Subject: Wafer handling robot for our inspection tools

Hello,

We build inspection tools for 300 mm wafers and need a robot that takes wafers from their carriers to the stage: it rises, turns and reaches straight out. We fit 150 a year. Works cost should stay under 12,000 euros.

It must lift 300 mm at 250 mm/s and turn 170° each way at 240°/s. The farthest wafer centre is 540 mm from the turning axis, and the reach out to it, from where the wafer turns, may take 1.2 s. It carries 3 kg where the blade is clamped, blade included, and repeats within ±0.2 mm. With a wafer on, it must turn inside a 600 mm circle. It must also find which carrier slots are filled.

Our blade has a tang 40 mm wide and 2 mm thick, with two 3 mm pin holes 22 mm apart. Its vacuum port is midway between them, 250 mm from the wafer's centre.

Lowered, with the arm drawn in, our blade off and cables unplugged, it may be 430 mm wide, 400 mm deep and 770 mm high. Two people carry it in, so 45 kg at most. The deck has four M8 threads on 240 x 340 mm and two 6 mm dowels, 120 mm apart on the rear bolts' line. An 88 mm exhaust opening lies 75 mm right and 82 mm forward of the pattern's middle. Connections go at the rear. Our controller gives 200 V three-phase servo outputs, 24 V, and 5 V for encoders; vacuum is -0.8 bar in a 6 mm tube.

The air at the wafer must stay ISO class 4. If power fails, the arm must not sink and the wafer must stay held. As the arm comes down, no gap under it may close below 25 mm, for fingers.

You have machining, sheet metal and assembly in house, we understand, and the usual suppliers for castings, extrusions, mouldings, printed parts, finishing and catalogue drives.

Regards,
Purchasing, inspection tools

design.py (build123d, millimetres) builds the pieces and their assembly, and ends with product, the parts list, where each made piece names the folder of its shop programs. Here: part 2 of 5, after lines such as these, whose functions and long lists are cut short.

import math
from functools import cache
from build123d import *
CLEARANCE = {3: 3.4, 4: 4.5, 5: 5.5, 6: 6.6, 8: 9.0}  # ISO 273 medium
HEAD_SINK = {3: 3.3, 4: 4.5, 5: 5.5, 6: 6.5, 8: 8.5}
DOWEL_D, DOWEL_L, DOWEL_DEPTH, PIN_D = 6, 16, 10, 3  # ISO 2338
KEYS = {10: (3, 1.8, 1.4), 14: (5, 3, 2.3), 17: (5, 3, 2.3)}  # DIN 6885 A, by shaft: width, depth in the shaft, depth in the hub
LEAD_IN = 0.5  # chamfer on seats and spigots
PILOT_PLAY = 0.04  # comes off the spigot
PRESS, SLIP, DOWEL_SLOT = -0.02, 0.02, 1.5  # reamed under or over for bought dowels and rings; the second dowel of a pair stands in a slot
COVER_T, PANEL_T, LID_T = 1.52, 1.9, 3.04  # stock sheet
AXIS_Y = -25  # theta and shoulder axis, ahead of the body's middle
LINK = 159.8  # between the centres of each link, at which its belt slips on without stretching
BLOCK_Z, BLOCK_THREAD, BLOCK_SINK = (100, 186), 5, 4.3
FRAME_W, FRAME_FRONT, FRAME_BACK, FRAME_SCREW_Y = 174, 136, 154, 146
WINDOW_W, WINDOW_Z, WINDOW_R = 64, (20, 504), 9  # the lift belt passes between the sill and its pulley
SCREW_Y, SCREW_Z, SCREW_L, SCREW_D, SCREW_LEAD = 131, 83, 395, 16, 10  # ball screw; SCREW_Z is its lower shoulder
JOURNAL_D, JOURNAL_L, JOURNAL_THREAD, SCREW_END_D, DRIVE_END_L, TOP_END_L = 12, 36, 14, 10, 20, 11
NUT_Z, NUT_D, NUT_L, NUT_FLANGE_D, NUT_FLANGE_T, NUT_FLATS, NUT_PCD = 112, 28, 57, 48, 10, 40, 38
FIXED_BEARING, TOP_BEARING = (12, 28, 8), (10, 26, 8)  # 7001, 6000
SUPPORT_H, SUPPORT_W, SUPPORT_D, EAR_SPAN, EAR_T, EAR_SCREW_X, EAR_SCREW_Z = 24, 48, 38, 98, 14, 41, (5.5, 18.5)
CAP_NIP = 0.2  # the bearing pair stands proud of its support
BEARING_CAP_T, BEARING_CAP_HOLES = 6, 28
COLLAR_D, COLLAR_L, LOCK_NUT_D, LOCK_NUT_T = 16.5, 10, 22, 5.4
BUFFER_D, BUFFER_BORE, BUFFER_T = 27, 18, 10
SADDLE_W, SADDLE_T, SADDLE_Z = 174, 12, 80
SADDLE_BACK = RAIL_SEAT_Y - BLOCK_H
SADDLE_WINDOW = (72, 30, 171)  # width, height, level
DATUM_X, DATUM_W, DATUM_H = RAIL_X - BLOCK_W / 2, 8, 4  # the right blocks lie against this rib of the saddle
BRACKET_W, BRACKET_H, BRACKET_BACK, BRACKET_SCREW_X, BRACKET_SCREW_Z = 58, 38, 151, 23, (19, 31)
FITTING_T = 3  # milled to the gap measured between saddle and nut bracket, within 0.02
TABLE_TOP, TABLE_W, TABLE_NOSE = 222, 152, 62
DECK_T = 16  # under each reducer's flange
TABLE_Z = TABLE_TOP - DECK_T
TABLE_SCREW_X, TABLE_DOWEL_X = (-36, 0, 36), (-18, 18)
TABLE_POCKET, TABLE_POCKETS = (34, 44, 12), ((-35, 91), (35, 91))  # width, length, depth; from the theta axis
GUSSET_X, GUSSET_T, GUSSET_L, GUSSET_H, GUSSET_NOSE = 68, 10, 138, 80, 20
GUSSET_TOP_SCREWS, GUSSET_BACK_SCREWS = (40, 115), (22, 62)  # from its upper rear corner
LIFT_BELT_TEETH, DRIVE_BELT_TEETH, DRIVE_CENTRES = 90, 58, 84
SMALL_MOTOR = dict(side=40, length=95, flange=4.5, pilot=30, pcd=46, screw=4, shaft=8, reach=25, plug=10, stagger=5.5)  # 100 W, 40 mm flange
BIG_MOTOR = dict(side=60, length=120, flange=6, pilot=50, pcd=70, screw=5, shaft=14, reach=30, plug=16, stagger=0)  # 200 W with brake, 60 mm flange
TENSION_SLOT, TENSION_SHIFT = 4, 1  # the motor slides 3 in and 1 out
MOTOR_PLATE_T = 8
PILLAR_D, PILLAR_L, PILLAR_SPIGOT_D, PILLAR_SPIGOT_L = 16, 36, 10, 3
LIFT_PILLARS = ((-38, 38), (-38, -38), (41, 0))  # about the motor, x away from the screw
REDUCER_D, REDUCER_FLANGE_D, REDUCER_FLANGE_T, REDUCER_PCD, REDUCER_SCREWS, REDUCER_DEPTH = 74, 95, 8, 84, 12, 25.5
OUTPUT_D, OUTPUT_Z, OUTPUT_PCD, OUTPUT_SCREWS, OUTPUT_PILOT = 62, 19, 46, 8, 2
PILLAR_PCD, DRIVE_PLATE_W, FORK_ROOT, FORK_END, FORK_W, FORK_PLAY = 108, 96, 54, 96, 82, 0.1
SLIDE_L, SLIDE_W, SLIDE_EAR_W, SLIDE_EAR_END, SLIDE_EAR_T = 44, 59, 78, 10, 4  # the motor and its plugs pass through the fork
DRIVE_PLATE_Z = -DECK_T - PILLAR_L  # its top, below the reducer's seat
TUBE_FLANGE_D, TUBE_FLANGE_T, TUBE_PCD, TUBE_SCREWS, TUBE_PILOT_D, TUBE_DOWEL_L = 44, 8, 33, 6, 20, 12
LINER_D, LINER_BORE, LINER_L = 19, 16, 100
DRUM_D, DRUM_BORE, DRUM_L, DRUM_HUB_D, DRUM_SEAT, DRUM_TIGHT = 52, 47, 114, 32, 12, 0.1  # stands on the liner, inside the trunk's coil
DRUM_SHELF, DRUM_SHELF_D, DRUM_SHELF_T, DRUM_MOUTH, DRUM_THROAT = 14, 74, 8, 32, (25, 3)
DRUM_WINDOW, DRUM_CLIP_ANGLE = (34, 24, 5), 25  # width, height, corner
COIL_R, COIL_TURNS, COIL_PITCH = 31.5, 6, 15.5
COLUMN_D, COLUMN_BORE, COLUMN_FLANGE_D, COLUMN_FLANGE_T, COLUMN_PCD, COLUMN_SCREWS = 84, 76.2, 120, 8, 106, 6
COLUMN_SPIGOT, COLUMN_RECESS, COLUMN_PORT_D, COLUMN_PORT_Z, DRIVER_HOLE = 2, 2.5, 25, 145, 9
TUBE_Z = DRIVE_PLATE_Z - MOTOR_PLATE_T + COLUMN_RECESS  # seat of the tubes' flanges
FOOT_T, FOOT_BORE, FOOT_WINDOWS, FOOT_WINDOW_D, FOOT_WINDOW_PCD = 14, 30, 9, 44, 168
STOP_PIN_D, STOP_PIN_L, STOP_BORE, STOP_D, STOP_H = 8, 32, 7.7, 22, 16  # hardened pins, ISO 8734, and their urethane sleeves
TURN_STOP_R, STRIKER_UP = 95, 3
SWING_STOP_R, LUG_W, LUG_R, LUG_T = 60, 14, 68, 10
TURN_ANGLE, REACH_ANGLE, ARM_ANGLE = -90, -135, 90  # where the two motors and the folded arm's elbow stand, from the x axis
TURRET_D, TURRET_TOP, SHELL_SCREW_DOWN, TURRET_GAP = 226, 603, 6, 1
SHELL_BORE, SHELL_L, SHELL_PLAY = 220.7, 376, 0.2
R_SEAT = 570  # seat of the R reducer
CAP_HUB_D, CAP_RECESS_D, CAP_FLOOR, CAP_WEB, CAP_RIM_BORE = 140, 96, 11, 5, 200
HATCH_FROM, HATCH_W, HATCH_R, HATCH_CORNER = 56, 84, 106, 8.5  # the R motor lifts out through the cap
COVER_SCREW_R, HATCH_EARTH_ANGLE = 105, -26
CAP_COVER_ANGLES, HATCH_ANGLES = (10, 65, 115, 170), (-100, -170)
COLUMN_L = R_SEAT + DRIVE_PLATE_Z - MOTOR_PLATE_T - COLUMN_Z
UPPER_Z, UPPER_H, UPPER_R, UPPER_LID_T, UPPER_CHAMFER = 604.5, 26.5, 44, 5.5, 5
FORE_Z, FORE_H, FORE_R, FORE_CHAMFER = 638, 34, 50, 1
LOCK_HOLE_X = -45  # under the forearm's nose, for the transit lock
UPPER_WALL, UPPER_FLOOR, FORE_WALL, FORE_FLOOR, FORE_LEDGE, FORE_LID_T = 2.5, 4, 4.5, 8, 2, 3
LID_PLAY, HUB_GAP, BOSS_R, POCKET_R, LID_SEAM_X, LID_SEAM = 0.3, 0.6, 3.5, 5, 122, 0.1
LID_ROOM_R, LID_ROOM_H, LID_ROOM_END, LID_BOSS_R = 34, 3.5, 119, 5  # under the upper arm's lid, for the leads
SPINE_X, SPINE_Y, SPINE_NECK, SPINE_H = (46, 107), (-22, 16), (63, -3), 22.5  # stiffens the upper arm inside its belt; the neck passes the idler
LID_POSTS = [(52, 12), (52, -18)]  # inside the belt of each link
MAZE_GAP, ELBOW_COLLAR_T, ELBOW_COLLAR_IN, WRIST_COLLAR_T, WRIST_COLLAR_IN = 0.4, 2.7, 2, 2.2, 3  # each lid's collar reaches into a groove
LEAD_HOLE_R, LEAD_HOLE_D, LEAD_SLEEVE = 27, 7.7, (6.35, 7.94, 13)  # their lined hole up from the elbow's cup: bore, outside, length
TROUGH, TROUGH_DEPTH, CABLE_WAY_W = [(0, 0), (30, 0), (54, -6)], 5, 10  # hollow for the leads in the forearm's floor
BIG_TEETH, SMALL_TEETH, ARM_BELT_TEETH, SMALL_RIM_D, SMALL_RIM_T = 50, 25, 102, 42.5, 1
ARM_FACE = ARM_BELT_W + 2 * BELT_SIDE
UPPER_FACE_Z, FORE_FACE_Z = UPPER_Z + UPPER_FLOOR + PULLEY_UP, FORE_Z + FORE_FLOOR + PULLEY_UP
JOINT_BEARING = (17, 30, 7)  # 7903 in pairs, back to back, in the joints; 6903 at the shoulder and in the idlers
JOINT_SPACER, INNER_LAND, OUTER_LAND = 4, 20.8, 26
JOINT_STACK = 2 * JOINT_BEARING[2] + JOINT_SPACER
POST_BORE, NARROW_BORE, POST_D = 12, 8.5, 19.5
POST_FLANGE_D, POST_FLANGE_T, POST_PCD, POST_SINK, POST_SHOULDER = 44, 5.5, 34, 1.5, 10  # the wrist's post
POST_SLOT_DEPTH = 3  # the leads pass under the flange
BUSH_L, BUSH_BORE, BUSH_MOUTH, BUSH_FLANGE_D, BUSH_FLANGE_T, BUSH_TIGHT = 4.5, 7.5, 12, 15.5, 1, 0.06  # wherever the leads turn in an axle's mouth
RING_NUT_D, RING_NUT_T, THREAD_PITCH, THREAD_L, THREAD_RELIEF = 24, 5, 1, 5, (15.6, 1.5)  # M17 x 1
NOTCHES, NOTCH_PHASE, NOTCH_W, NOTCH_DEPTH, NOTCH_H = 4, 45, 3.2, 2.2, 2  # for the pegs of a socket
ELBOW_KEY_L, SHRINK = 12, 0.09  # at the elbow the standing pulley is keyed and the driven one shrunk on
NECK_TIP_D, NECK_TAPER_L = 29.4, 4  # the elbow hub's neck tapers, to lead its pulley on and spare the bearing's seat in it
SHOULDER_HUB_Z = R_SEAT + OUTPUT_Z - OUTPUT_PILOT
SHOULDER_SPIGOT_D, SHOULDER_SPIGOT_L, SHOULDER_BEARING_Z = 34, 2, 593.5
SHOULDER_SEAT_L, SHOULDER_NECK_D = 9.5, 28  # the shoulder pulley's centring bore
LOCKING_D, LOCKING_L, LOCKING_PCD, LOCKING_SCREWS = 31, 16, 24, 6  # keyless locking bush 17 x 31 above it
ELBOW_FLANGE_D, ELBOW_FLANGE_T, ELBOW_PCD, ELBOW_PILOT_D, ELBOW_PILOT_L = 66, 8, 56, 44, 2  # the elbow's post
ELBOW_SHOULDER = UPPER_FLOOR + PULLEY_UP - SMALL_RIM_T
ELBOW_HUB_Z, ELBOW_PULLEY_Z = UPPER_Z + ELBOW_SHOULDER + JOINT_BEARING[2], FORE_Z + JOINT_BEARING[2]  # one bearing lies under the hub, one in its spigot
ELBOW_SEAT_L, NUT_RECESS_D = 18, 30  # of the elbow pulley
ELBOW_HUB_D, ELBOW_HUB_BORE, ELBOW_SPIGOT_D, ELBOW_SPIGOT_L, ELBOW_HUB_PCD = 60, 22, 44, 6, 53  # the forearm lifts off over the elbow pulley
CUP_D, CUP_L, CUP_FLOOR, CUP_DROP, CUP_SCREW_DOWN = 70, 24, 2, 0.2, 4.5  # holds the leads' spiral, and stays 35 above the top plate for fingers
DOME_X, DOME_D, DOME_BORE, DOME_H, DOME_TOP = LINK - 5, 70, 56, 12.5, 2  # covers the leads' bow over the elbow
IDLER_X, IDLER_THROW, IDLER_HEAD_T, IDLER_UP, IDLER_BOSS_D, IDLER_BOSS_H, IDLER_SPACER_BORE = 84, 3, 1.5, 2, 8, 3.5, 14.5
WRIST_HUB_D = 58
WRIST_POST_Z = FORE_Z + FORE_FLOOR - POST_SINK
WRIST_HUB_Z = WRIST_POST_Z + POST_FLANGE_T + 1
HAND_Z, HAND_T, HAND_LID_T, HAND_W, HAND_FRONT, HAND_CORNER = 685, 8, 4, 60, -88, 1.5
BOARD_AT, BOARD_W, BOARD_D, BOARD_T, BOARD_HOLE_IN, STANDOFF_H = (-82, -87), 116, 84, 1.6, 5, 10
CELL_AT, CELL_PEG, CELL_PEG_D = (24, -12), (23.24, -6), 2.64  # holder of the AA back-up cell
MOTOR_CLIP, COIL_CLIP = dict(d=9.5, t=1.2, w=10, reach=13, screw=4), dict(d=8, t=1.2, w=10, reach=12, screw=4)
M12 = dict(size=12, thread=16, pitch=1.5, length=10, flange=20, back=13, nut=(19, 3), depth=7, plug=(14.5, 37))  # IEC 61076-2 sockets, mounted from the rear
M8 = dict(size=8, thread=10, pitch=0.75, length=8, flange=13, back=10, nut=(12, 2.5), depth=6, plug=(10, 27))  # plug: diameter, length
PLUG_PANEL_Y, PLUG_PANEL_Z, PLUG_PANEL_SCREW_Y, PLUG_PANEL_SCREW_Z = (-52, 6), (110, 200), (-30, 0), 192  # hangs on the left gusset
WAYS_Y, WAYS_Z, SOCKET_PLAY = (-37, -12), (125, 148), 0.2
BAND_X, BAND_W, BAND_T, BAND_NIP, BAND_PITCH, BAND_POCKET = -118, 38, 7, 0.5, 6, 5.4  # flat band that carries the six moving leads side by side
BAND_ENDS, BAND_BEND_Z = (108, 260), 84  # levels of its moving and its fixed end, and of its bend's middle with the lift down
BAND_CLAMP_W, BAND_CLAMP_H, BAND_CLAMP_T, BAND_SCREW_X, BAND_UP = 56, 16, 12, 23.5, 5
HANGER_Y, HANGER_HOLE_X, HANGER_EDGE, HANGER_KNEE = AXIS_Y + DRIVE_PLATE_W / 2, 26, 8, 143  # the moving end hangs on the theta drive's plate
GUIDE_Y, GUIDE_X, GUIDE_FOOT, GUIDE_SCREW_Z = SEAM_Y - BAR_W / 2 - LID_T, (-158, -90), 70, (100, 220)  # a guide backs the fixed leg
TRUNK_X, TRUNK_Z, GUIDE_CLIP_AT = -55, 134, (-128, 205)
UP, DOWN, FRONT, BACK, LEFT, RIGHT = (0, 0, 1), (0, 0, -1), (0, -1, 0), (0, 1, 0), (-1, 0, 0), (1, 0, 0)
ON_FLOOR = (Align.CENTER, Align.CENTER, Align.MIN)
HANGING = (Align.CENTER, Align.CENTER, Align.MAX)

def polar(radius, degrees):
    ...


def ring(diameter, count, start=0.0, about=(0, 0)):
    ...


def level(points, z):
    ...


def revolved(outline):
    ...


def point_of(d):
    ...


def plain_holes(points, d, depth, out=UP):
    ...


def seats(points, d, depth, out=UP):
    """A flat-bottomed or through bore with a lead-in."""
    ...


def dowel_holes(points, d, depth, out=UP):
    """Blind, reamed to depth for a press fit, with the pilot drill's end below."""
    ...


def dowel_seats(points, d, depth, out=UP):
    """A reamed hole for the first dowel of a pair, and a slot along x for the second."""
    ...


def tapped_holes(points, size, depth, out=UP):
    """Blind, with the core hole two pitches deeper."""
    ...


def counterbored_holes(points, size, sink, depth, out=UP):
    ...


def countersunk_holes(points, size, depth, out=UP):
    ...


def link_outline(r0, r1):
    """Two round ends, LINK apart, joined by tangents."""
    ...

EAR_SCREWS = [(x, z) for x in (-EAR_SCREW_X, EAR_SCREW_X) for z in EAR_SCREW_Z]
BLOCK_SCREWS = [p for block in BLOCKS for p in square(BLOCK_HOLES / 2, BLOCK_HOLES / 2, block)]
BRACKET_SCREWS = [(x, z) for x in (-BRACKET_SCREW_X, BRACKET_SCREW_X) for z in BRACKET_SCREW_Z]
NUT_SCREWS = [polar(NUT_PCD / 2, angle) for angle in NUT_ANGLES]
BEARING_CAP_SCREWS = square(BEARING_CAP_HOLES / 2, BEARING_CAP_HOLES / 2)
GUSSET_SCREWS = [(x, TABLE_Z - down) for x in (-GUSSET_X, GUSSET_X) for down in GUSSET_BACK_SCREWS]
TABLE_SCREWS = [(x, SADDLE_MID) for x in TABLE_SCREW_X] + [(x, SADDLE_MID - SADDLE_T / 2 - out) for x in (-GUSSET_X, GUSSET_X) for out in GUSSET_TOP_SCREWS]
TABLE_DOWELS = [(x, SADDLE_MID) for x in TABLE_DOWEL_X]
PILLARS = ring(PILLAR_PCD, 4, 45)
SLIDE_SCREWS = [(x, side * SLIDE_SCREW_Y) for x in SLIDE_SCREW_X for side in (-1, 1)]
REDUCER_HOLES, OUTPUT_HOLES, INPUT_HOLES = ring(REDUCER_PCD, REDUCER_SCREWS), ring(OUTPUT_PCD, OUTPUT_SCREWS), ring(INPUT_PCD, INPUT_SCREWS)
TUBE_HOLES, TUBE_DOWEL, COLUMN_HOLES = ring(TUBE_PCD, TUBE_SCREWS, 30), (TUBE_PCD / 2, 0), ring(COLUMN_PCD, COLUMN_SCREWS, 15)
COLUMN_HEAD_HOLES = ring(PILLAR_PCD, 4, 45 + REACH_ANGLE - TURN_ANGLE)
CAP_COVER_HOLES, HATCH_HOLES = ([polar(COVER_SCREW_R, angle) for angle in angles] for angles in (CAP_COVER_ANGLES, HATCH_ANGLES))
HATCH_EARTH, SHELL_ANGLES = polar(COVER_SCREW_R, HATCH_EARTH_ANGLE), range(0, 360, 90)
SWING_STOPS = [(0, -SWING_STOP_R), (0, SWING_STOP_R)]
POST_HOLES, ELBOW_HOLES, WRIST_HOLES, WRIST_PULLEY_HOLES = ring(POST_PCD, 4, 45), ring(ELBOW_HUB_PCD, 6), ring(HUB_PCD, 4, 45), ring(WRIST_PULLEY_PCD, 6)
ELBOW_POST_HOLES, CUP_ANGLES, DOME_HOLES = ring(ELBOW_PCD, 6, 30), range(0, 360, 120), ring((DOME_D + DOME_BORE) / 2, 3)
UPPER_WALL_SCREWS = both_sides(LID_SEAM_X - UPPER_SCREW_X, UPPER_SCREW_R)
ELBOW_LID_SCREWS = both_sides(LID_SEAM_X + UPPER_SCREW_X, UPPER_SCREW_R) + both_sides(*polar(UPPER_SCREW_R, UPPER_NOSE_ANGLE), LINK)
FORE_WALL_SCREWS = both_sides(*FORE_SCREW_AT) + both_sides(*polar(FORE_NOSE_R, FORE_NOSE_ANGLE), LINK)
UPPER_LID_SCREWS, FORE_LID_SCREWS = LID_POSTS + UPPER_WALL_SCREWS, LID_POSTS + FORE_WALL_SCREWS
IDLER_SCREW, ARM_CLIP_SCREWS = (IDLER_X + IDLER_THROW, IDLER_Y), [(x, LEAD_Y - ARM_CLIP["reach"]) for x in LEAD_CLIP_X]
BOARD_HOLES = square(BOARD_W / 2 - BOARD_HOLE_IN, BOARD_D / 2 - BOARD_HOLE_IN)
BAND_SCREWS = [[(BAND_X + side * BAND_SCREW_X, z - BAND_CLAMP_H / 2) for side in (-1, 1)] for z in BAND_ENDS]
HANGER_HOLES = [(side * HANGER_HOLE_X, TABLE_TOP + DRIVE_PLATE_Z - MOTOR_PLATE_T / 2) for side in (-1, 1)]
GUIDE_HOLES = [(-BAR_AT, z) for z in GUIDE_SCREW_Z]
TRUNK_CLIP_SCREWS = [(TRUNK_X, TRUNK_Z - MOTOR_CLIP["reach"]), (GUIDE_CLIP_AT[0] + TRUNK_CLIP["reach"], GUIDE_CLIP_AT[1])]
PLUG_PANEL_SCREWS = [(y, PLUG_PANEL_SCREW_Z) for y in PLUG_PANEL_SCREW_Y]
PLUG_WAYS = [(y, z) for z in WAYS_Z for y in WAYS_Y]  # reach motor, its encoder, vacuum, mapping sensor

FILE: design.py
def make_band_hanger():
    """Drawn flat, x across and y up; it passes under the left gusset."""
    left, low, top = BAND_X - BAND_CLAMP_W / 2, BAND_ENDS[0] - BAND_CLAMP_H, TABLE_TOP + DRIVE_PLATE_Z
    half = HANGER_HOLE_X + HANGER_EDGE
    with BuildPart() as hanger:
        with BuildSketch() as plan:
            Polygon((left, low), (TRUNK_X, low), (half, top - 2 * HANGER_EDGE), (half, top + 2), (-half, top + 2), (TRUNK_X, HANGER_KNEE), (left, HANGER_KNEE),
                    align=None)
            fillet(plan.vertices(), 3)
        extrude(amount=LID_T)
        plain_holes(level(HANGER_HOLES + BAND_SCREWS[0] + TRUNK_CLIP_SCREWS[:1], LID_T), CLEARANCE[4], LID_T)
    return hanger.part


def make_plug_panel():
    """Drawn flat, x toward the rear and y up; the turret's leads are plugged to the band's here."""
    with BuildPart() as panel:
        with BuildSketch():
            with Locations((sum(PLUG_PANEL_Y) / 2, sum(PLUG_PANEL_Z) / 2)):
                RectangleRounded(PLUG_PANEL_Y[1] - PLUG_PANEL_Y[0], PLUG_PANEL_Z[1] - PLUG_PANEL_Z[0], 3)
        extrude(amount=PANEL_T)
        plain_holes(level(PLUG_WAYS[:1], PANEL_T), M12["thread"] + SOCKET_PLAY, PANEL_T)
        plain_holes(level(PLUG_WAYS[1:], PANEL_T), M8["thread"] + SOCKET_PLAY, PANEL_T)
        plain_holes(level(PLUG_PANEL_SCREWS, PANEL_T), CLEARANCE[4], PANEL_T)
    return panel.part


def make_band_guide():
    """Drawn flat, x across and y up; the band rolls on its front, and the standing leads come down behind it."""
    with BuildPart() as guide:
        with BuildSketch():
            with Locations((sum(GUIDE_X) / 2, (GUIDE_FOOT + BAND_ENDS[1]) / 2)):
                RectangleRounded(GUIDE_X[1] - GUIDE_X[0], BAND_ENDS[1] - GUIDE_FOOT, 3)
        extrude(amount=LID_T)
        plain_holes(level(GUIDE_HOLES + BAND_SCREWS[1], LID_T), CLEARANCE[4], LID_T)
        countersunk_holes(level(TRUNK_CLIP_SCREWS[1:], LID_T), 4, LID_T)
    return guide.part


def make_junction_board():
    with BuildPart() as board:
        Box(BOARD_W, BOARD_D, BOARD_T, align=ON_FLOOR)
        plain_holes(level(BOARD_HOLES, BOARD_T), 3.2, BOARD_T)
        plain_holes([(CELL_AT[0] + side * CELL_PEG[0], CELL_AT[1] + side * CELL_PEG[1], BOARD_T) for side in (-1, 1)], CELL_PEG_D, BOARD_T)
    return board.part


# ================================================================ lift
def support_block():
    """Reaches into the frame's window; its ears bolt to the frame's face. Origin on the screw's axis."""
    face = FRAME_FRONT - SCREW_Y
    with BuildPart() as block:
        with BuildSketch() as plan:
            Rectangle(SUPPORT_W, SUPPORT_D)
            with Locations((0, face - EAR_T / 2)):
                Rectangle(EAR_SPAN, EAR_T)
            fillet([v for v in plan.vertices() if abs(v.X) < EAR_SPAN / 2 - 1], 4.9)
        extrude(amount=SUPPORT_H)
        plain_holes([(x, face - EAR_T, z) for x, z in EAR_SCREWS], CLEARANCE[5], EAR_T, FRONT)
    return block.part


def make_fixed_support():
    with BuildPart() as support:
        add(support_block())
        seats([(0, 0, SUPPORT_H)], FIXED_BEARING[1], 2 * FIXED_BEARING[2] - CAP_NIP)
        plain_holes([(0, 0, SUPPORT_H)], FIXED_BEARING[1] - 4, SUPPORT_H)
        tapped_holes(level(BEARING_CAP_SCREWS, SUPPORT_H), 4, 9)
    return support.part


def make_top_support():
    with BuildPart() as support:
        add(support_block())
        seats([(0, 0, SUPPORT_H)], TOP_BEARING[1], SUPPORT_H - 4)
        plain_holes([(0, 0, SUPPORT_H)], BUFFER_BORE, SUPPORT_H)
    return support.part


def make_bearing_cap():
    with BuildPart() as cap:
        with BuildSketch():
            RectangleRounded(SUPPORT_D, SUPPORT_D, 4)
            Circle(BUFFER_BORE / 2 + 1, mode=Mode.SUBTRACT)
        extrude(amount=BEARING_CAP_T)
        plain_holes(level(BEARING_CAP_SCREWS, BEARING_CAP_T), CLEARANCE[4], BEARING_CAP_T)
    return cap.part


def sleeve(bore, outside, length):
    return [(bore, 0, 0.2), (outside, 0, 0.2), (outside, length, 0.2), (bore, length, 0.2)]


SCREW_COLLAR = sleeve(JOURNAL_D + 0.1, COLLAR_D, COLLAR_L)


def make_screw_collar():
    return revolved(SCREW_COLLAR)


PILLAR = [(CLEARANCE[5], -PILLAR_SPIGOT_L), (PILLAR_SPIGOT_D - 0.08, -PILLAR_SPIGOT_L, LEAD_IN), (PILLAR_SPIGOT_D - 0.08, 0), (PILLAR_D, 0, 0.3),
          (PILLAR_D, PILLAR_L, 0.3),
          (PILLAR_SPIGOT_D - 0.08, PILLAR_L), (PILLAR_SPIGOT_D - 0.08, PILLAR_L + PILLAR_SPIGOT_L, LEAD_IN), (CLEARANCE[5], PILLAR_L + PILLAR_SPIGOT_L)]


def make_pillar():
    return revolved(PILLAR)


def motor_slots(motor, x):
    """Pilot and screw slots, in which the motor slides to tension its belt."""
    with BuildSketch() as slots:
        with Locations((x - TENSION_SHIFT, 0)):
            SlotCenterToCenter(TENSION_SLOT, motor["pilot"] + 0.2)
        with Locations(*ring(motor["pcd"], 4, 45, (x - TENSION_SHIFT, 0))):
            SlotCenterToCenter(TENSION_SLOT, CLEARANCE[motor["screw"]])
    return slots.sketch


def make_lift_motor_plate():
    (near, wide), _, (far, _) = LIFT_PILLARS
    edge, half = PILLAR_D / 2 + 1, BIG_MOTOR["side"] / 2
    with BuildPart() as plate:
        with BuildSketch() as plan:
            Polygon((near - edge, -wide - edge), (near + edge, -wide - edge), (half, -half), (far + edge, -edge), (far + edge, edge), (half, half),
                    (near + edge, wide + edge), (near - edge, wide + edge), align=None)
            fillet(plan.vertices(), 8)
            add(motor_slots(BIG_MOTOR, 0), mode=Mode.SUBTRACT)
        extrude(amount=MOTOR_PLATE_T)
        seats(level(LIFT_PILLARS, 0), PILLAR_SPIGOT_D, PILLAR_SPIGOT_L + 0.5, DOWN)
        plain_holes(level(LIFT_PILLARS, MOTOR_PLATE_T), CLEARANCE[5], MOTOR_PLATE_T)
    return plate.part


def make_saddle():
    """Origin under the middle of the face that lies on the rail blocks; its rib squares it to the right rail."""
    height = TABLE_Z - SADDLE_Z
    with BuildPart() as saddle:
        with BuildSketch(Plane.XZ):
            Rectangle(SADDLE_W, height, align=(Align.CENTER, Align.MIN))
            with Locations((0, SADDLE_WINDOW[2] - SADDLE_Z)):
                RectangleRounded(*SADDLE_WINDOW[:2], WINDOW_R, mode=Mode.SUBTRACT)
        extrude(amount=SADDLE_T)
        with Locations((DATUM_X, 0, 0)):
            Box(DATUM_W, DATUM_H, height, align=(Align.MAX, Align.MIN, Align.MIN))
        counterbored_holes([(x, -SADDLE_T, z - SADDLE_Z) for x, z in BLOCK_SCREWS], 4, BLOCK_SINK, SADDLE_T, FRONT)
        plain_holes([(x, -SADDLE_T, NUT_Z + z - SADDLE_Z) for x, z in BRACKET_SCREWS], 5, SADDLE_T, FRONT)
        counterbored_holes([(x, 0, z - SADDLE_Z) for x, z in GUSSET_SCREWS], 5, HEAD_SINK[5], SADDLE_T, BACK)
        tapped_holes([(x, -SADDLE_T / 2, height) for x in TABLE_SCREW_X], 5, 12)
        dowel_holes([(x, -SADDLE_T / 2, height) for x in TABLE_DOWEL_X], DOWEL_D, DOWEL_DEPTH)
    return saddle.part


def make_nut_bracket():
    """Its screws go in from the rear, through the frame's window; their play aligns the nut across."""
    front = SADDLE_BACK + FITTING_T
    with BuildPart() as bracket:
        with BuildSketch():
            with Locations((0, front - SCREW_Y)):
                RectangleRounded(BRACKET_W, BRACKET_BACK - front, 1, align=(Align.CENTER, Align.MIN))
        extrude(amount=BRACKET_H)
        seats([(0, 0, 0)], NUT_D, BRACKET_H, DOWN)
        tapped_holes(level(NUT_SCREWS, 0), 5, 12, DOWN)
        plain_holes([(x, BRACKET_BACK - SCREW_Y, z) for x, z in BRACKET_SCREWS], CLEARANCE[5], BRACKET_BACK - front, BACK)
    return bracket.part


def make_fitting_plate():
    """Its thickness aligns the nut with the screw from front to back. Drawn flat, x across and y up."""
    with BuildPart() as plate:
        with BuildSketch():
            RectangleRounded(BRACKET_W, BRACKET_H, 1, align=(Align.CENTER, Align.MIN))
        extrude(amount=FITTING_T)
        plain_holes(level(BRACKET_SCREWS, FITTING_T), CLEARANCE[5], FITTING_T)
    return plate.part


def make_gusset():
    """Origin at the corner between table and saddle."""
    with BuildPart() as gusset:
        with BuildSketch(Plane.YZ):
            Polygon((0, 0), (-GUSSET_L, 0), (-GUSSET_L, -GUSSET_NOSE), (-GUSSET_NOSE, -GUSSET_H), (0, -GUSSET_H), align=None)
        extrude(amount=GUSSET_T / 2, both=True)
        tapped_holes([(0, -out, 0) for out in GUSSET_TOP_SCREWS], 5, 12)
        tapped_holes([(0, 0, -down) for down in GUSSET_BACK_SCREWS], 5, 12, BACK)
        plain_holes([(GUSSET_T / 2, y - SADDLE_BACK + SADDLE_T, z - TABLE_Z) for y, z in PLUG_PANEL_SCREWS], 4, GUSSET_T, RIGHT)
    return gusset.part


def cut_reducer_seat():
    """Pilot bore and bolt circle for a reducer on z = 0, and the pillars' seats below."""
    seats([(0, 0, 0)], REDUCER_D, DECK_T)
    tapped_holes(level(REDUCER_HOLES, 0), 3, 9.5)
    seats(level(PILLARS, -DECK_T), PILLAR_SPIGOT_D, PILLAR_SPIGOT_L + 0.5, DOWN)


def make_table():
    """Origin on the theta axis, in the reducer's seat."""
    with BuildPart() as table:
        with BuildSketch() as plan:
            with Locations((0, -TABLE_NOSE)):
                Rectangle(TABLE_W, TABLE_NOSE + SADDLE_BACK - AXIS_Y, align=(Align.CENTER, Align.MIN))
            fillet(plan.vertices().group_by(Axis.Y)[0], 25)
        extrude(amount=-DECK_T)
        with BuildSketch():
            with Locations(*TABLE_POCKETS):
                RectangleRounded(*TABLE_POCKET[:2], WINDOW_R)
        extrude(amount=-TABLE_POCKET[2], mode=Mode.SUBTRACT)
        cut_reducer_seat()
        plain_holes(level(PILLARS, 0), 5, DECK_T)
        counterbored_holes(level(TABLE_SCREWS, 0), 5, HEAD_SINK[5], DECK_T)
        dowel_seats(level(TABLE_DOWELS, -DECK_T), DOWEL_D, DECK_T, DOWN)
        seats([(0, TURN_STOP_R, 0)], STOP_PIN_D + PRESS, DECK_T)
    return table.part


# ================================================================ theta and R drives and turret
def make_drive_plate():
    """Its fork at +x guides the motor's slide; it carries the tube that runs through the reducer. Origin on its top face."""
    half, gap = DRIVE_PLATE_W / 2, (SLIDE_W + FORK_PLAY) / 2
    side = [(FORK_ROOT, gap), (FORK_END, gap), (FORK_END, FORK_W / 2), (half, half), (-half, half)]
    with BuildPart() as plate:
        with BuildSketch() as plan:
            Polygon(*side, *[(x, -y) for x, y in side[::-1]], align=None)
            fillet(plan.vertices(), POCKET_R)
        extrude(amount=-MOTOR_PLATE_T)
        seats([(0, 0, -MOTOR_PLATE_T)], COLUMN_D, COLUMN_RECESS, DOWN)
        seats([(0, 0, COLUMN_RECESS - MOTOR_PLATE_T)], TUBE_PILOT_D, MOTOR_PLATE_T, DOWN)
        with BuildSketch():  # the pilot centres the tube, so its dowel stands in a radial slot
            with Locations(TUBE_DOWEL):
                SlotCenterToCenter(DOWEL_SLOT, DOWEL_D + SLIP)
        extrude(amount=-MOTOR_PLATE_T, mode=Mode.SUBTRACT)
        seats(level(PILLARS, 0), PILLAR_SPIGOT_D, PILLAR_SPIGOT_L + 0.5)
        plain_holes(level(PILLARS, 0), CLEARANCE[5], MOTOR_PLATE_T)
        plain_holes(level(TUBE_HOLES, 0), CLEARANCE[4], MOTOR_PLATE_T)
        plain_holes([(DRIVE_CENTRES + x, y, 0) for x, y in SLIDE_SCREWS], 4, MOTOR_PLATE_T)
        tapped_holes([(-half, y, -MOTOR_PLATE_T / 2) for y in (-HANGER_HOLE_X, HANGER_HOLE_X)], 4, 8, LEFT)
    return plate.part


def make_motor_slide():
    """The motor hangs under it, and both go in and come out from above. Origin on the motor's face."""
    half, sunk = SLIDE_L / 2, MOTOR_PLATE_T - SLIDE_EAR_T
    side = [(half, SMALL_MOTOR["side"] / 2), (SLIDE_EAR_END, SLIDE_EAR_W / 2), (-half, SLIDE_EAR_W / 2)]
    with BuildPart() as slide:
        with BuildSketch() as plan:
            Polygon(*side, *[(x, -y) for x, y in side[::-1]], align=None)
            fillet(plan.vertices(), 3)
            with Locations(*[(x + TENSION_SHIFT, y) for x, y in SLIDE_SCREWS]):
                SlotCenterToCenter(TENSION_SLOT, CLEARANCE[4], mode=Mode.SUBTRACT)
        extrude(amount=MOTOR_PLATE_T)
        with Locations((0, SLIDE_W, 0), (0, -SLIDE_W, 0)):
            Box(2 * SLIDE_L, SLIDE_W, sunk, align=ON_FLOOR, mode=Mode.SUBTRACT)
        seats([(0, 0, 0)], SMALL_MOTOR["pilot"], MOTOR_PLATE_T, DOWN)
        plain_holes(level(ring(SMALL_MOTOR["pcd"], 4, 45), MOTOR_PLATE_T), SMALL_MOTOR["screw"], MOTOR_PLATE_T)
    return slide.part


def tube_foot(bore, outside):
    pilot = MOTOR_PLATE_T - COLUMN_RECESS
    return [(bore, -TUBE_FLANGE_T, LEAD_IN), (TUBE_FLANGE_D, -TUBE_FLANGE_T, 0.3), (TUBE_FLANGE_D, 0, 0.3), (TUBE_PILOT_D - PILOT_PLAY, 0),
            (TUBE_PILOT_D - PILOT_PLAY, pilot), (outside, pilot + 1)]


def relief_levels(z):
    """The thread's relief ends just inside the ring nut that sits at z."""
    return z + 0.5 - THREAD_RELIEF[1], z + 0.5


def threaded_end(z):
    """Bearing seat up to z, then a relief and M17 x 1 for the ring nut."""
    seat, (low, high) = JOINT_BEARING[0], relief_levels(z)
    return [(seat, low), (THREAD_RELIEF[0], low), (THREAD_RELIEF[0], high), (seat, high), (seat, z + THREAD_L, LEAD_IN), (POST_BORE, z + THREAD_L, LEAD_IN)]


def bush_seat(z):
    """Under the lead bush in an end at z, the bore narrows and leaves wall for a key or a locking bush."""
    return [(POST_BORE, z - BUSH_L), (NARROW_BORE, z - BUSH_L)]


CABLE_LINER = [*tube_foot(LINER_BORE, LINER_D), (LINER_D, LINER_L, 0.3), (LINER_BORE, LINER_L, LEAD_IN)]

CABLE_DRUM = [(LINER_D - DRUM_TIGHT, 0), (LINER_D - DRUM_TIGHT, -DRUM_SEAT, LEAD_IN), (DRUM_HUB_D, -DRUM_SEAT, LEAD_IN), (DRUM_HUB_D, DRUM_SHELF - DRUM_SHELF_T),
              (DRUM_SHELF_D, DRUM_SHELF - DRUM_SHELF_T, LEAD_IN), (DRUM_SHELF_D, DRUM_SHELF, LEAD_IN), (DRUM_D, DRUM_SHELF), (DRUM_D, DRUM_L, 1),
              (DRUM_BORE, DRUM_L, LEAD_IN), (DRUM_BORE, DRUM_SHELF), (DRUM_MOUTH, DRUM_SHELF), DRUM_THROAT,
              (LINER_BORE, DRUM_THROAT[1] - point_of(DRUM_THROAT[0] - LINER_BORE)), (LINER_BORE, 0)]
TUBE_SHOULDER = SHOULDER_BEARING_Z - R_SEAT - TUBE_Z
TUBE_TOP = TUBE_SHOULDER + JOINT_BEARING[2] + SHOULDER_SEAT_L + LOCKING_L
SHOULDER_TUBE = [*tube_foot(POST_BORE, POST_D), (POST_D, TUBE_SHOULDER), (JOINT_BEARING[0], TUBE_SHOULDER), (JOINT_BEARING[0], TUBE_TOP, LEAD_IN),
                 (POST_BORE, TUBE_TOP, LEAD_IN), *bush_seat(TUBE_TOP), (NARROW_BORE, TUBE_SHOULDER + point_of(POST_BORE - NARROW_BORE)), (POST_BORE, TUBE_SHOULDER)]


def make_cable_liner():
    """Keeps the leads off the theta reducer's spinning bore."""
    with BuildPart() as liner:
        add(revolved(CABLE_LINER))
        plain_holes(level(TUBE_HOLES, 0), 4, TUBE_FLANGE_T)
    return liner.part


def drum_window():
    with BuildSketch(Plane.YZ.offset(DRUM_D / 2)) as window:
        with Locations((0, DRUM_SHELF)):
            RectangleRounded(*DRUM_WINDOW, align=(Align.CENTER, Align.MIN))
    return window.sketch


def make_cable_drum():
    """The trunk comes out of its window to a clip on the shelf; the shelf carries the coil, and the drum limits how tight it winds."""
    with BuildPart() as drum:
        add(revolved(CABLE_DRUM))
        extrude(drum_window(), amount=-DRUM_D / 4, mode=Mode.SUBTRACT)
        plain_holes([(*polar(COIL_R - COIL_CLIP["reach"], DRUM_CLIP_ANGLE), DRUM_SHELF)], 4, DRUM_SHELF_T)
    return drum.part


def keyway_floor(shaft):
    return shaft / 2 - KEYS[shaft][1]


def cut_shaft_keyway(shaft, z, length, way=RIGHT):
    with BuildSketch(Plane((way[0] * keyway_floor(shaft), 0, z), UP, way)) as keyway:
        SlotOverall(length, KEYS[shaft][0])
    extrude(keyway.sketch, amount=KEYS[shaft][0], mode=Mode.SUBTRACT)


def cut_hub_keyway(shaft, length, way=RIGHT):
    width, _, depth = KEYS[shaft]
    with Locations((way[0] * (shaft / 2 + depth) / 2, 0, 0)):
        Box(shaft / 2 + depth, width, length, align=ON_FLOOR, mode=Mode.SUBTRACT)


def make_shoulder_tube():
    """Runs up through the R reducer and holds the shoulder pulley still; a dowel and six screws take its torque into the drive plate."""
    with BuildPart() as tube:
        add(revolved(SHOULDER_TUBE))
        plain_holes(level(TUBE_HOLES, 0), 4, TUBE_FLANGE_T)
        seats([(*TUBE_DOWEL, 0)], DOWEL_D + PRESS, TUBE_FLANGE_T)
    return tube.part


LEAD_BUSH = [(BUSH_BORE, -BUSH_L), (POST_BORE + BUSH_TIGHT, -BUSH_L, LEAD_IN), (POST_BORE + BUSH_TIGHT, 0), (BUSH_FLANGE_D, 0),
             (BUSH_FLANGE_D, BUSH_FLANGE_T, 0.3), (BUSH_MOUTH, BUSH_FLANGE_T, 0.8), (BUSH_BORE, 1 - BUSH_L)]


def make_lead_bush():
    """Bell-mouthed, so that the leads touch no steel edge; the ring nuts pass over its flange."""
    return revolved(LEAD_BUSH)


TURRET_FOOT = [(FOOT_BORE, OUTPUT_PILOT), (OUTPUT_D, OUTPUT_PILOT), (OUTPUT_D, 0, LEAD_IN), (SHELL_BORE - 2 * SHELL_PLAY, 0, 0.3),
               (SHELL_BORE - 2 * SHELL_PLAY, FOOT_T, 1), (COLUMN_D, FOOT_T, LEAD_IN), (COLUMN_D, FOOT_T - COLUMN_RECESS), (FOOT_BORE, FOOT_T - COLUMN_RECESS, 1)]
FOOT_WINDOW_AT = ring(FOOT_WINDOW_PCD, FOOT_WINDOWS, 180 / FOOT_WINDOWS)


def make_turret_foot():
    """Bolts to the theta output, carries the column, and centres the shell's lower end; its windows pass the fan's suction up to the arm."""
    with BuildPart() as foot:
        add(revolved(TURRET_FOOT))
        counterbored_holes(level(OUTPUT_HOLES, FOOT_T - COLUMN_RECESS), 4, HEAD_SINK[4], FOOT_T)
        plain_holes(level(COLUMN_HOLES, FOOT_T), 5, FOOT_T)
        plain_holes(level(FOOT_WINDOW_AT, FOOT_T), FOOT_WINDOW_D, FOOT_T)
        seats([(TURN_STOP_R, 0, FOOT_T)], STOP_PIN_D + PRESS, FOOT_T)
    return foot.part


COLUMN = [(COLUMN_BORE, -COLUMN_SPIGOT), (COLUMN_D - PILOT_PLAY, -COLUMN_SPIGOT, LEAD_IN), (COLUMN_D - PILOT_PLAY, 0), (COLUMN_FLANGE_D, 0, LEAD_IN),
          (COLUMN_FLANGE_D, COLUMN_FLANGE_T), (COLUMN_D, COLUMN_FLANGE_T),
          (COLUMN_D, COLUMN_L - COLUMN_FLANGE_T), (COLUMN_FLANGE_D, COLUMN_L - COLUMN_FLANGE_T), (COLUMN_FLANGE_D, COLUMN_L, LEAD_IN),
          (COLUMN_D - PILOT_PLAY, COLUMN_L),
          (COLUMN_D - PILOT_PLAY, COLUMN_L + COLUMN_SPIGOT, LEAD_IN), (COLUMN_BORE, COLUMN_L + COLUMN_SPIGOT)]


def make_column():
    """The lower flange's screws are driven through holes in the upper one, which takes the R drive's screws from above."""
    with BuildPart() as column:
        add(revolved(COLUMN))
        plain_holes(level(COLUMN_HOLES, COLUMN_FLANGE_T), CLEARANCE[5], COLUMN_FLANGE_T)
        plain_holes(level(COLUMN_HOLES, COLUMN_L), DRIVER_HOLE, COLUMN_FLANGE_T)
        plain_holes(level(COLUMN_HEAD_HOLES, COLUMN_L), 5, COLUMN_FLANGE_T)
        plain_holes([(COLUMN_D / 2, 0, COLUMN_PORT_Z)], COLUMN_PORT_D, COLUMN_D / 4, RIGHT)  # the R motor's leads come in here
        plain_holes([(-COLUMN_D / 2, 0, COLUMN_PORT_Z)], 4, COLUMN_D / 4, LEFT)  # for the coil's upper clip, screwed through the port
    return column.part


CAP_H, CAP_D = TURRET_TOP - LID_T - R_SEAT, SHELL_BORE - SHELL_PLAY
TURRET_CAP = [(REDUCER_D, -DECK_T), (CAP_HUB_D, -DECK_T, LEAD_IN), (CAP_HUB_D, CAP_FLOOR - CAP_WEB), (CAP_D, CAP_FLOOR - CAP_WEB, 0.3), (CAP_D, CAP_H, LEAD_IN),
              (CAP_RIM_BORE, CAP_H), (CAP_RIM_BORE, CAP_FLOOR), (CAP_RECESS_D, CAP_FLOOR), (CAP_RECESS_D, 0), (REDUCER_D, 0, LEAD_IN)]


def motor_opening():
    with BuildSketch() as opening:
        Circle(HATCH_R)
        with Locations((HATCH_FROM, 0)):
            Rectangle(HATCH_R, HATCH_W, align=(Align.MIN, Align.CENTER), mode=Mode.INTERSECT)
        fillet([v for v in opening.vertices() if abs(v.Y) > 1], HATCH_CORNER)
    return opening.sketch


def make_turret_cap():
    """A dish with the R reducer's seat as its origin, the motor's opening at +x, and the reach buffers on its floor."""
    with BuildPart() as cap:
        add(revolved(TURRET_CAP))
        cut_reducer_seat()
        extrude(motor_opening(), amount=CAP_H, both=True, mode=Mode.SUBTRACT)
        plain_holes(level(PILLARS, CAP_FLOOR), CLEARANCE[5], CAP_FLOOR + DECK_T)
        dowel_holes(level(SWING_STOPS, CAP_FLOOR), STOP_PIN_D, STOP_PIN_L - STOP_H)
        tapped_holes([(*polar(COVER_SCREW_R, angle - REACH_ANGLE), CAP_H) for angle in CAP_COVER_ANGLES + HATCH_ANGLES], 3, 7)
        tapped_holes([(*polar(COVER_SCREW_R, HATCH_EARTH_ANGLE - REACH_ANGLE), CAP_H)], 4, 8)
        for angle in SHELL_ANGLES:
            tapped_holes([(*polar(CAP_D / 2, angle - REACH_ANGLE), TURRET_TOP - SHELL_SCREW_DOWN - R_SEAT)], 3, 7, (*polar(1, angle - REACH_ANGLE), 0))
    return cap.part


def half_cover(side):
    with BuildSketch() as half:
        Circle(SHELL_BORE / 2 - LID_PLAY)
        Circle(UPPER_R + HUB_GAP, mode=Mode.SUBTRACT)
        with Locations((0, side * (SHELL_BORE + LID_PLAY) / 2)):
            Rectangle(SHELL_BORE, SHELL_BORE, mode=Mode.INTERSECT)
    return half.sketch


def make_cap_cover():
    """Closes the rear half of the cap."""
    with BuildPart() as cover:
        extrude(half_cover(1), amount=LID_T)
        countersunk_holes(level(CAP_COVER_HOLES, LID_T), 3, LID_T)
    return cover.part


def make_motor_hatch():
    """Closes the front half of the cap, and comes off under the folded arm; its earthing screw stands proud."""
    with BuildPart() as hatch:
        extrude(half_cover(-1), amount=LID_T)
        countersunk_holes(level(HATCH_HOLES, LID_T), 3, LID_T)
        plain_holes([(*HATCH_EARTH, LID_T)], CLEARANCE[4], LID_T)
    return hatch.part


SHOULDER_HUB_H = UPPER_Z - SHOULDER_HUB_Z


def make_shoulder_hub():
    """Between the R reducer's output and the upper arm; its lug at -x meets the buffers."""
    with BuildPart() as hub:
        with BuildSketch() as plan:
            Circle(UPPER_R)
            Rectangle(LUG_R, LUG_W, align=(Align.MAX, Align.CENTER))
            fillet(plan.vertices().group_by(Axis.X)[1], 8.5)
            fillet(plan.vertices().group_by(Axis.X)[0], 3)
        extrude(amount=LUG_T)
        Cylinder(UPPER_R, SHOULDER_HUB_H, align=ON_FLOOR)
        Cylinder((SHOULDER_SPIGOT_D - PILOT_PLAY) / 2, SHOULDER_HUB_H + SHOULDER_SPIGOT_L, align=ON_FLOOR)
        seats([(0, 0, 0)], OUTPUT_D, OUTPUT_PILOT, DOWN)
        seats([(0, 0, SHOULDER_HUB_H + SHOULDER_SPIGOT_L)], JOINT_BEARING[1] + PRESS, SHOULDER_HUB_H + SHOULDER_SPIGOT_L)
        plain_holes(level(OUTPUT_HOLES, SHOULDER_HUB_H), CLEARANCE[4], SHOULDER_HUB_H)
    return hub.part


TURRET_SHELL = [(SHELL_BORE, -SHELL_L, LEAD_IN), (TURRET_D, -SHELL_L, LEAD_IN), (TURRET_D, 0, LEAD_IN), (SHELL_BORE, 0, 0.3)]


def make_turret_shell():
    with BuildPart() as shell:
        add(revolved(TURRET_SHELL))
        for angle in SHELL_ANGLES:
            plain_holes([(*polar(TURRET_D / 2, angle), -SHELL_SCREW_DOWN)], CLEARANCE[3], 5, (*polar(1, angle), 0))
    return shell.part


# ================================================================ arm; x runs from shoulder or wrist to the elbow
def link_room(r0, r1, screws):
    """The inside of a link, with a boss on the wall for each lid screw."""
    with BuildSketch() as room:
        add(link_outline(r0, r1))
        with Locations(*screws):
            Circle(BOSS_R + 0.5, mode=Mode.SUBTRACT)
        fillet([v for v in room.vertices() if any(math.dist((v.X, v.Y), p) < BOSS_R + 1 for p in screws)], POCKET_R)
    return room.sketch


def add_idler_boss(floor):
    with Locations((*IDLER_SCREW, 0)):
        Cylinder(IDLER_BOSS_D / 2, floor + IDLER_BOSS_H, align=ON_FLOOR)
    plain_holes([(*IDLER_SCREW, floor + IDLER_BOSS_H)], 4, floor + IDLER_BOSS_H)


def add_lid_posts(height):
    with Locations(*level(LID_POSTS, 0)):
        Cylinder(BOSS_R, height, align=ON_FLOOR)


def make_upper_arm():
    (x0, x1), (y0, y1), room = SPINE_X, SPINE_Y, UPPER_R - UPPER_WALL
    with BuildPart() as arm:
        extrude(link_outline(UPPER_R, UPPER_R), amount=UPPER_H)
        extrude(Plane.XY.offset(UPPER_FLOOR) * link_room(room, room, UPPER_WALL_SCREWS + ELBOW_LID_SCREWS), amount=UPPER_H, mode=Mode.SUBTRACT)
        with BuildSketch() as spine:
            Polygon((x0, y0), (x1, y0), (x1, SPINE_NECK[1]), SPINE_NECK, (SPINE_NECK[0], y1), (x0, y1), align=None)
            fillet(spine.vertices().sort_by_distance((*SPINE_NECK, 0))[0], 12)
        extrude(amount=SPINE_H)
        add_lid_posts(UPPER_H)
        add_idler_boss(UPPER_FLOOR)
        seats([(0, 0, 0)], SHOULDER_SPIGOT_D, UPPER_FLOOR, DOWN)
        seats([(LINK, 0, 0)], ELBOW_PILOT_D, UPPER_FLOOR, DOWN)
        countersunk_holes(level(OUTPUT_HOLES + [(LINK + x, y) for x, y in ELBOW_POST_HOLES], UPPER_FLOOR), 4, UPPER_FLOOR)
        seats([(LINK - LEAD_HOLE_R, 0, UPPER_FLOOR)], LEAD_HOLE_D, UPPER_FLOOR)
        tapped_holes(level(ARM_CLIP_SCREWS, SPINE_H), 3, 5)
        tapped_holes(level(UPPER_LID_SCREWS + ELBOW_LID_SCREWS, UPPER_H), 3, 7)
    return arm.part


def upper_lid(side):
    """The upper arm's chamfered lid, on one side of its seam."""
    with BuildPart() as lid:
        extrude(link_outline(UPPER_R, UPPER_R), amount=UPPER_LID_T)
        chamfer(lid.edges().group_by(Axis.Z)[-1], UPPER_CHAMFER)
        split(bisect_by=Plane.YZ.offset(LID_SEAM_X + side * LID_SEAM / 2), keep=Keep.TOP if side > 0 else Keep.BOTTOM)
    return lid.part


def make_upper_arm_lid():
    """Comes off with the arm reaching out, and lays open the idler, the shoulder and the leads' connectors."""
    with BuildPart() as lid:
        add(upper_lid(-1))
        with BuildSketch() as room:
            Circle(LID_ROOM_R)
            Rectangle(LID_ROOM_END, 2 * LID_ROOM_R, align=(Align.MIN, Align.CENTER))
            fillet(room.vertices().group_by(Axis.X)[-1], POCKET_R)
            with Locations(*LID_POSTS):
                Circle(LID_BOSS_R, mode=Mode.SUBTRACT)
        extrude(amount=LID_ROOM_H, mode=Mode.SUBTRACT)
        counterbored_holes(level(UPPER_LID_SCREWS, UPPER_LID_T), 3, HEAD_SINK[3], UPPER_LID_T)
    return lid.part


ELBOW_COLLAR_BORE, WRIST_COLLAR_BORE = ELBOW_HUB_D + 2 * MAZE_GAP, WRIST_HUB_D + 2 * MAZE_GAP
ELBOW_COLLAR_D, WRIST_COLLAR_D = ELBOW_COLLAR_BORE + 2 * ELBOW_COLLAR_T, WRIST_COLLAR_BORE + 2 * WRIST_COLLAR_T
ELBOW_COLLAR_H, ELBOW_GROOVE_DEPTH = FORE_Z + ELBOW_COLLAR_IN - UPPER_Z - UPPER_H, ELBOW_COLLAR_IN + 0.5
WRIST_COLLAR_H = FORE_Z + FORE_H - FORE_LID_T - (FORE_FACE_Z + ARM_FACE - WRIST_COLLAR_IN)


def make_elbow_lid():
    """Its collar stands up round the hub into the forearm's groove: the elbow's labyrinth."""
    with BuildPart() as lid:
        add(upper_lid(1))
        with Locations((LINK, 0, 0)):
            Cylinder(ELBOW_COLLAR_D / 2, ELBOW_COLLAR_H, align=ON_FLOOR)
        plain_holes([(LINK, 0, ELBOW_COLLAR_H)], ELBOW_COLLAR_BORE, ELBOW_COLLAR_H)
        counterbored_holes(level(ELBOW_LID_SCREWS, UPPER_LID_T), 3, HEAD_SINK[3], UPPER_LID_T)
    return lid.part


FORE_RIM = FORE_WALL - FORE_LEDGE


def trough(k):
    (x0, y0), (x1, y1) = TROUGH[k:k + 2]
    with BuildSketch() as slot:
        SlotCenterPoint(((x0 + x1) / 2, (y0 + y1) / 2), (x1, y1), CABLE_WAY_W)
    return slot.sketch


def make_forearm():
    with BuildPart() as arm:
        extrude(link_outline(FORE_R, UPPER_R), amount=FORE_H)
        chamfer(arm.edges().group_by(Axis.Z)[0], FORE_CHAMFER)
        extrude(Plane.XY.offset(FORE_H) * link_outline(FORE_R - FORE_RIM, UPPER_R - FORE_RIM), amount=-FORE_LID_T, mode=Mode.SUBTRACT)
        extrude(Plane.XY.offset(FORE_FLOOR) * link_room(FORE_R - FORE_WALL, UPPER_R - FORE_WALL, FORE_WALL_SCREWS), amount=FORE_H, mode=Mode.SUBTRACT)
        add_lid_posts(FORE_H - FORE_LID_T)
        add_idler_boss(FORE_FLOOR)
        seats([(LINK, 0, 0)], ELBOW_SPIGOT_D, FORE_FLOOR, DOWN)
        counterbored_holes([(LINK + x, y, FORE_FLOOR) for x, y in ELBOW_HOLES], 3, HEAD_SINK[3], FORE_FLOOR)
        with BuildSketch():  # groove for the elbow lid's collar
            with Locations((LINK, 0)):
                Circle(ELBOW_COLLAR_D / 2 + MAZE_GAP)
                Circle(ELBOW_HUB_D / 2, mode=Mode.SUBTRACT)
        extrude(amount=ELBOW_GROOVE_DEPTH, mode=Mode.SUBTRACT)
        seats([(0, 0, FORE_FLOOR)], POST_FLANGE_D, POST_SINK)
        countersunk_holes(level(POST_HOLES, 0), 4, FORE_FLOOR, DOWN)
        for k in range(len(TROUGH) - 1):
            extrude(Plane.XY.offset(FORE_FLOOR) * trough(k), amount=-TROUGH_DEPTH, mode=Mode.SUBTRACT)
        tapped_holes(level(ARM_CLIP_SCREWS, FORE_FLOOR), 3, 5)
        tapped_holes([(LOCK_HOLE_X, 0, 0)], 3, 5, DOWN)
        tapped_holes(level(FORE_LID_SCREWS, FORE_H - FORE_LID_T), 3, 7)
    return arm.part


def make_forearm_lid():
    """Its collar hangs round the hub into the wrist pulley's recess: the wrist's labyrinth."""
    with BuildPart() as lid:
        extrude(link_outline(FORE_R - FORE_RIM - LID_PLAY, UPPER_R - FORE_RIM - LID_PLAY), amount=FORE_LID_T)
        Cylinder(WRIST_COLLAR_D / 2, WRIST_COLLAR_H, align=HANGING)
        plain_holes([(0, 0, FORE_LID_T)], WRIST_COLLAR_BORE, FORE_LID_T + WRIST_COLLAR_H)
        plain_holes([(DOME_X, 0, FORE_LID_T)], DOME_BORE, FORE_LID_T)
        countersunk_holes([(DOME_X + x, y, 0) for x, y in DOME_HOLES], 3, FORE_LID_T, DOWN)
        countersunk_holes(level(FORE_LID_SCREWS, FORE_LID_T), 3, FORE_LID_T)
    return lid.part


ELBOW_DOME = [(0, 0), (DOME_D, 0, 0.3), (DOME_D, DOME_H, 2), (0, DOME_H)]
ELBOW_CUP = [(0, -CUP_L), (CUP_D, -CUP_L, 1), (CUP_D, 0, 0.3), (0, 0)]


def make_elbow_dome():
    with BuildPart() as dome:
        add(revolved(ELBOW_DOME))
        plain_holes([(0, 0, 0)], DOME_BORE, DOME_H - DOME_TOP, DOWN)
        tapped_holes(level(DOME_HOLES, 0), 3, 6, DOWN)
    return dome.part


def make_elbow_cup():
    """Slips over the flange of the elbow's post."""
    with BuildPart() as cup:
        add(revolved(ELBOW_CUP))
        plain_holes([(0, 0, 0)], ELBOW_FLANGE_D + SHELL_PLAY, CUP_L - CUP_FLOOR)
        for angle in CUP_ANGLES:
            plain_holes([(*polar(CUP_D / 2, angle), CUP_DROP - CUP_SCREW_DOWN)], CLEARANCE[3], 4, (*polar(1, angle), 0))
    return cup.part


WRIST_NUT = POST_SHOULDER + JOINT_STACK
WRIST_POST = [(POST_BORE, 0, 0.8), (POST_FLANGE_D - PILOT_PLAY, 0, LEAD_IN), (POST_FLANGE_D - PILOT_PLAY, POST_FLANGE_T, 0.3), (POST_D, POST_FLANGE_T),
              (POST_D, POST_SHOULDER), (JOINT_BEARING[0], POST_SHOULDER), *threaded_end(WRIST_NUT)]
ELBOW_NUT = ELBOW_PULLEY_Z + ELBOW_SEAT_L - UPPER_Z
ELBOW_KEY = ELBOW_NUT - ELBOW_SEAT_L / 2
ELBOW_POST = [(NARROW_BORE, BUSH_L - ELBOW_FLANGE_T), (POST_BORE, BUSH_L - ELBOW_FLANGE_T), (POST_BORE, -ELBOW_FLANGE_T, LEAD_IN),
              (ELBOW_FLANGE_D, -ELBOW_FLANGE_T, LEAD_IN), (ELBOW_FLANGE_D, 0, 0.3), (ELBOW_PILOT_D - PILOT_PLAY, 0),
              (ELBOW_PILOT_D - PILOT_PLAY, ELBOW_PILOT_L, LEAD_IN), (POST_D, ELBOW_PILOT_L), (POST_D, ELBOW_SHOULDER), (JOINT_BEARING[0], ELBOW_SHOULDER),
              *threaded_end(ELBOW_NUT), *bush_seat(ELBOW_NUT + THREAD_L)]


def make_elbow_post():
    """A hollow axle that bolts under the upper arm; the leads go down its bore and come back up through its flange."""
    with BuildPart() as post:
        add(revolved(ELBOW_POST))
        plain_holes(level(ELBOW_POST_HOLES, 0), 4, ELBOW_FLANGE_T)
        seats([(-LEAD_HOLE_R, 0, -ELBOW_FLANGE_T)], LEAD_HOLE_D, ELBOW_FLANGE_T, DOWN)
        for angle in CUP_ANGLES:
            tapped_holes([(*polar(ELBOW_FLANGE_D / 2, angle), -CUP_SCREW_DOWN)], 3, 6, (*polar(1, angle), 0))
        cut_shaft_keyway(JOINT_BEARING[0], ELBOW_KEY, ELBOW_KEY_L)
    return post.part


def make_wrist_post():
    """A hollow axle; the leads come in through the slot under its flange, from +x."""
    with BuildPart() as post:
        add(revolved(WRIST_POST))
        Box(POST_FLANGE_D, CABLE_WAY_W, POST_SLOT_DEPTH, align=(Align.MIN, Align.CENTER, Align.MIN), mode=Mode.SUBTRACT)
        plain_holes(level(POST_HOLES, POST_FLANGE_T), 4, POST_FLANGE_T)
    return post.part


RING_NUT = [(JOINT_BEARING[0], 0), (INNER_LAND, 0), (INNER_LAND, 0.5), (RING_NUT_D, 0.5), (RING_NUT_D, RING_NUT_T, 0.3), (JOINT_BEARING[0], RING_NUT_T)]


def make_ring_nut():
    """M17 x 1, lower than a standard bearing nut so that the leads pass over it; its nose bears on an inner ring or a pulley."""
    with BuildPart() as nut:
        add(revolved(RING_NUT))
        with BuildSketch(Plane.XY.offset(RING_NUT_T)):
            with PolarLocations(RING_NUT_D / 2 - NOTCH_DEPTH + NOTCH_W, NOTCHES, start_angle=NOTCH_PHASE):
                SlotOverall(2 * NOTCH_W, NOTCH_W)
        extrude(amount=-NOTCH_H, mode=Mode.SUBTRACT)
    return nut.part


# Each inner spacer is matched to what parts the outer rings, for a light preload, and is drawn equally long
ELBOW_SPACER = sleeve(JOINT_BEARING[0] + 0.1, INNER_LAND, FORE_Z - ELBOW_HUB_Z)
INNER_SPACER = sleeve(JOINT_BEARING[0] + 0.1, INNER_LAND, JOINT_SPACER)
OUTER_SPACER = sleeve(OUTER_LAND, JOINT_BEARING[1] - 0.1, JOINT_SPACER)


def make_elbow_spacer():
    return revolved(ELBOW_SPACER)


def make_inner_spacer():
    return revolved(INNER_SPACER)


def make_outer_spacer():
    return revolved(OUTER_SPACER)


SMALL_PULLEY_L, BEARING_SEAT = ARM_FACE + 2 * SMALL_RIM_T, JOINT_BEARING[1] + PRESS
ELBOW_NECK_L, ELBOW_FACE = SMALL_PULLEY_L - JOINT_BEARING[2], FORE_Z - ELBOW_HUB_Z
ELBOW_HUB = [(ELBOW_HUB_BORE, 0.5), (OUTER_LAND, 0.5), (OUTER_LAND, 0), (NECK_TIP_D, 0),
             (BEARING_SEAT + SHRINK, NECK_TAPER_L), (BEARING_SEAT + SHRINK, ELBOW_NECK_L),
             (ELBOW_HUB_D, ELBOW_NECK_L, LEAD_IN), (ELBOW_HUB_D, ELBOW_FACE, 0.3), (ELBOW_SPIGOT_D - PILOT_PLAY, ELBOW_FACE),
             (ELBOW_SPIGOT_D - PILOT_PLAY, ELBOW_FACE + ELBOW_SPIGOT_L, LEAD_IN), (BEARING_SEAT, ELBOW_FACE + ELBOW_SPIGOT_L, LEAD_IN),
             (BEARING_SEAT, ELBOW_FACE), (OUTER_LAND, ELBOW_FACE), (OUTER_LAND, ELBOW_FACE - 0.5), (ELBOW_HUB_BORE, ELBOW_FACE - 0.5)]


def make_elbow_hub():
    """Its neck carries the driven pulley, in whose bore the lower bearing sits; the forearm bolts to its face."""
    with BuildPart() as hub:
        add(revolved(ELBOW_HUB))
        plain_holes(level(ELBOW_HOLES, ELBOW_FACE), 3, ELBOW_FACE - ELBOW_NECK_L)
    return hub.part


WRIST_FACE, WRIST_SEAT = HAND_Z - WRIST_HUB_Z, WRIST_POST_Z + POST_SHOULDER - WRIST_HUB_Z
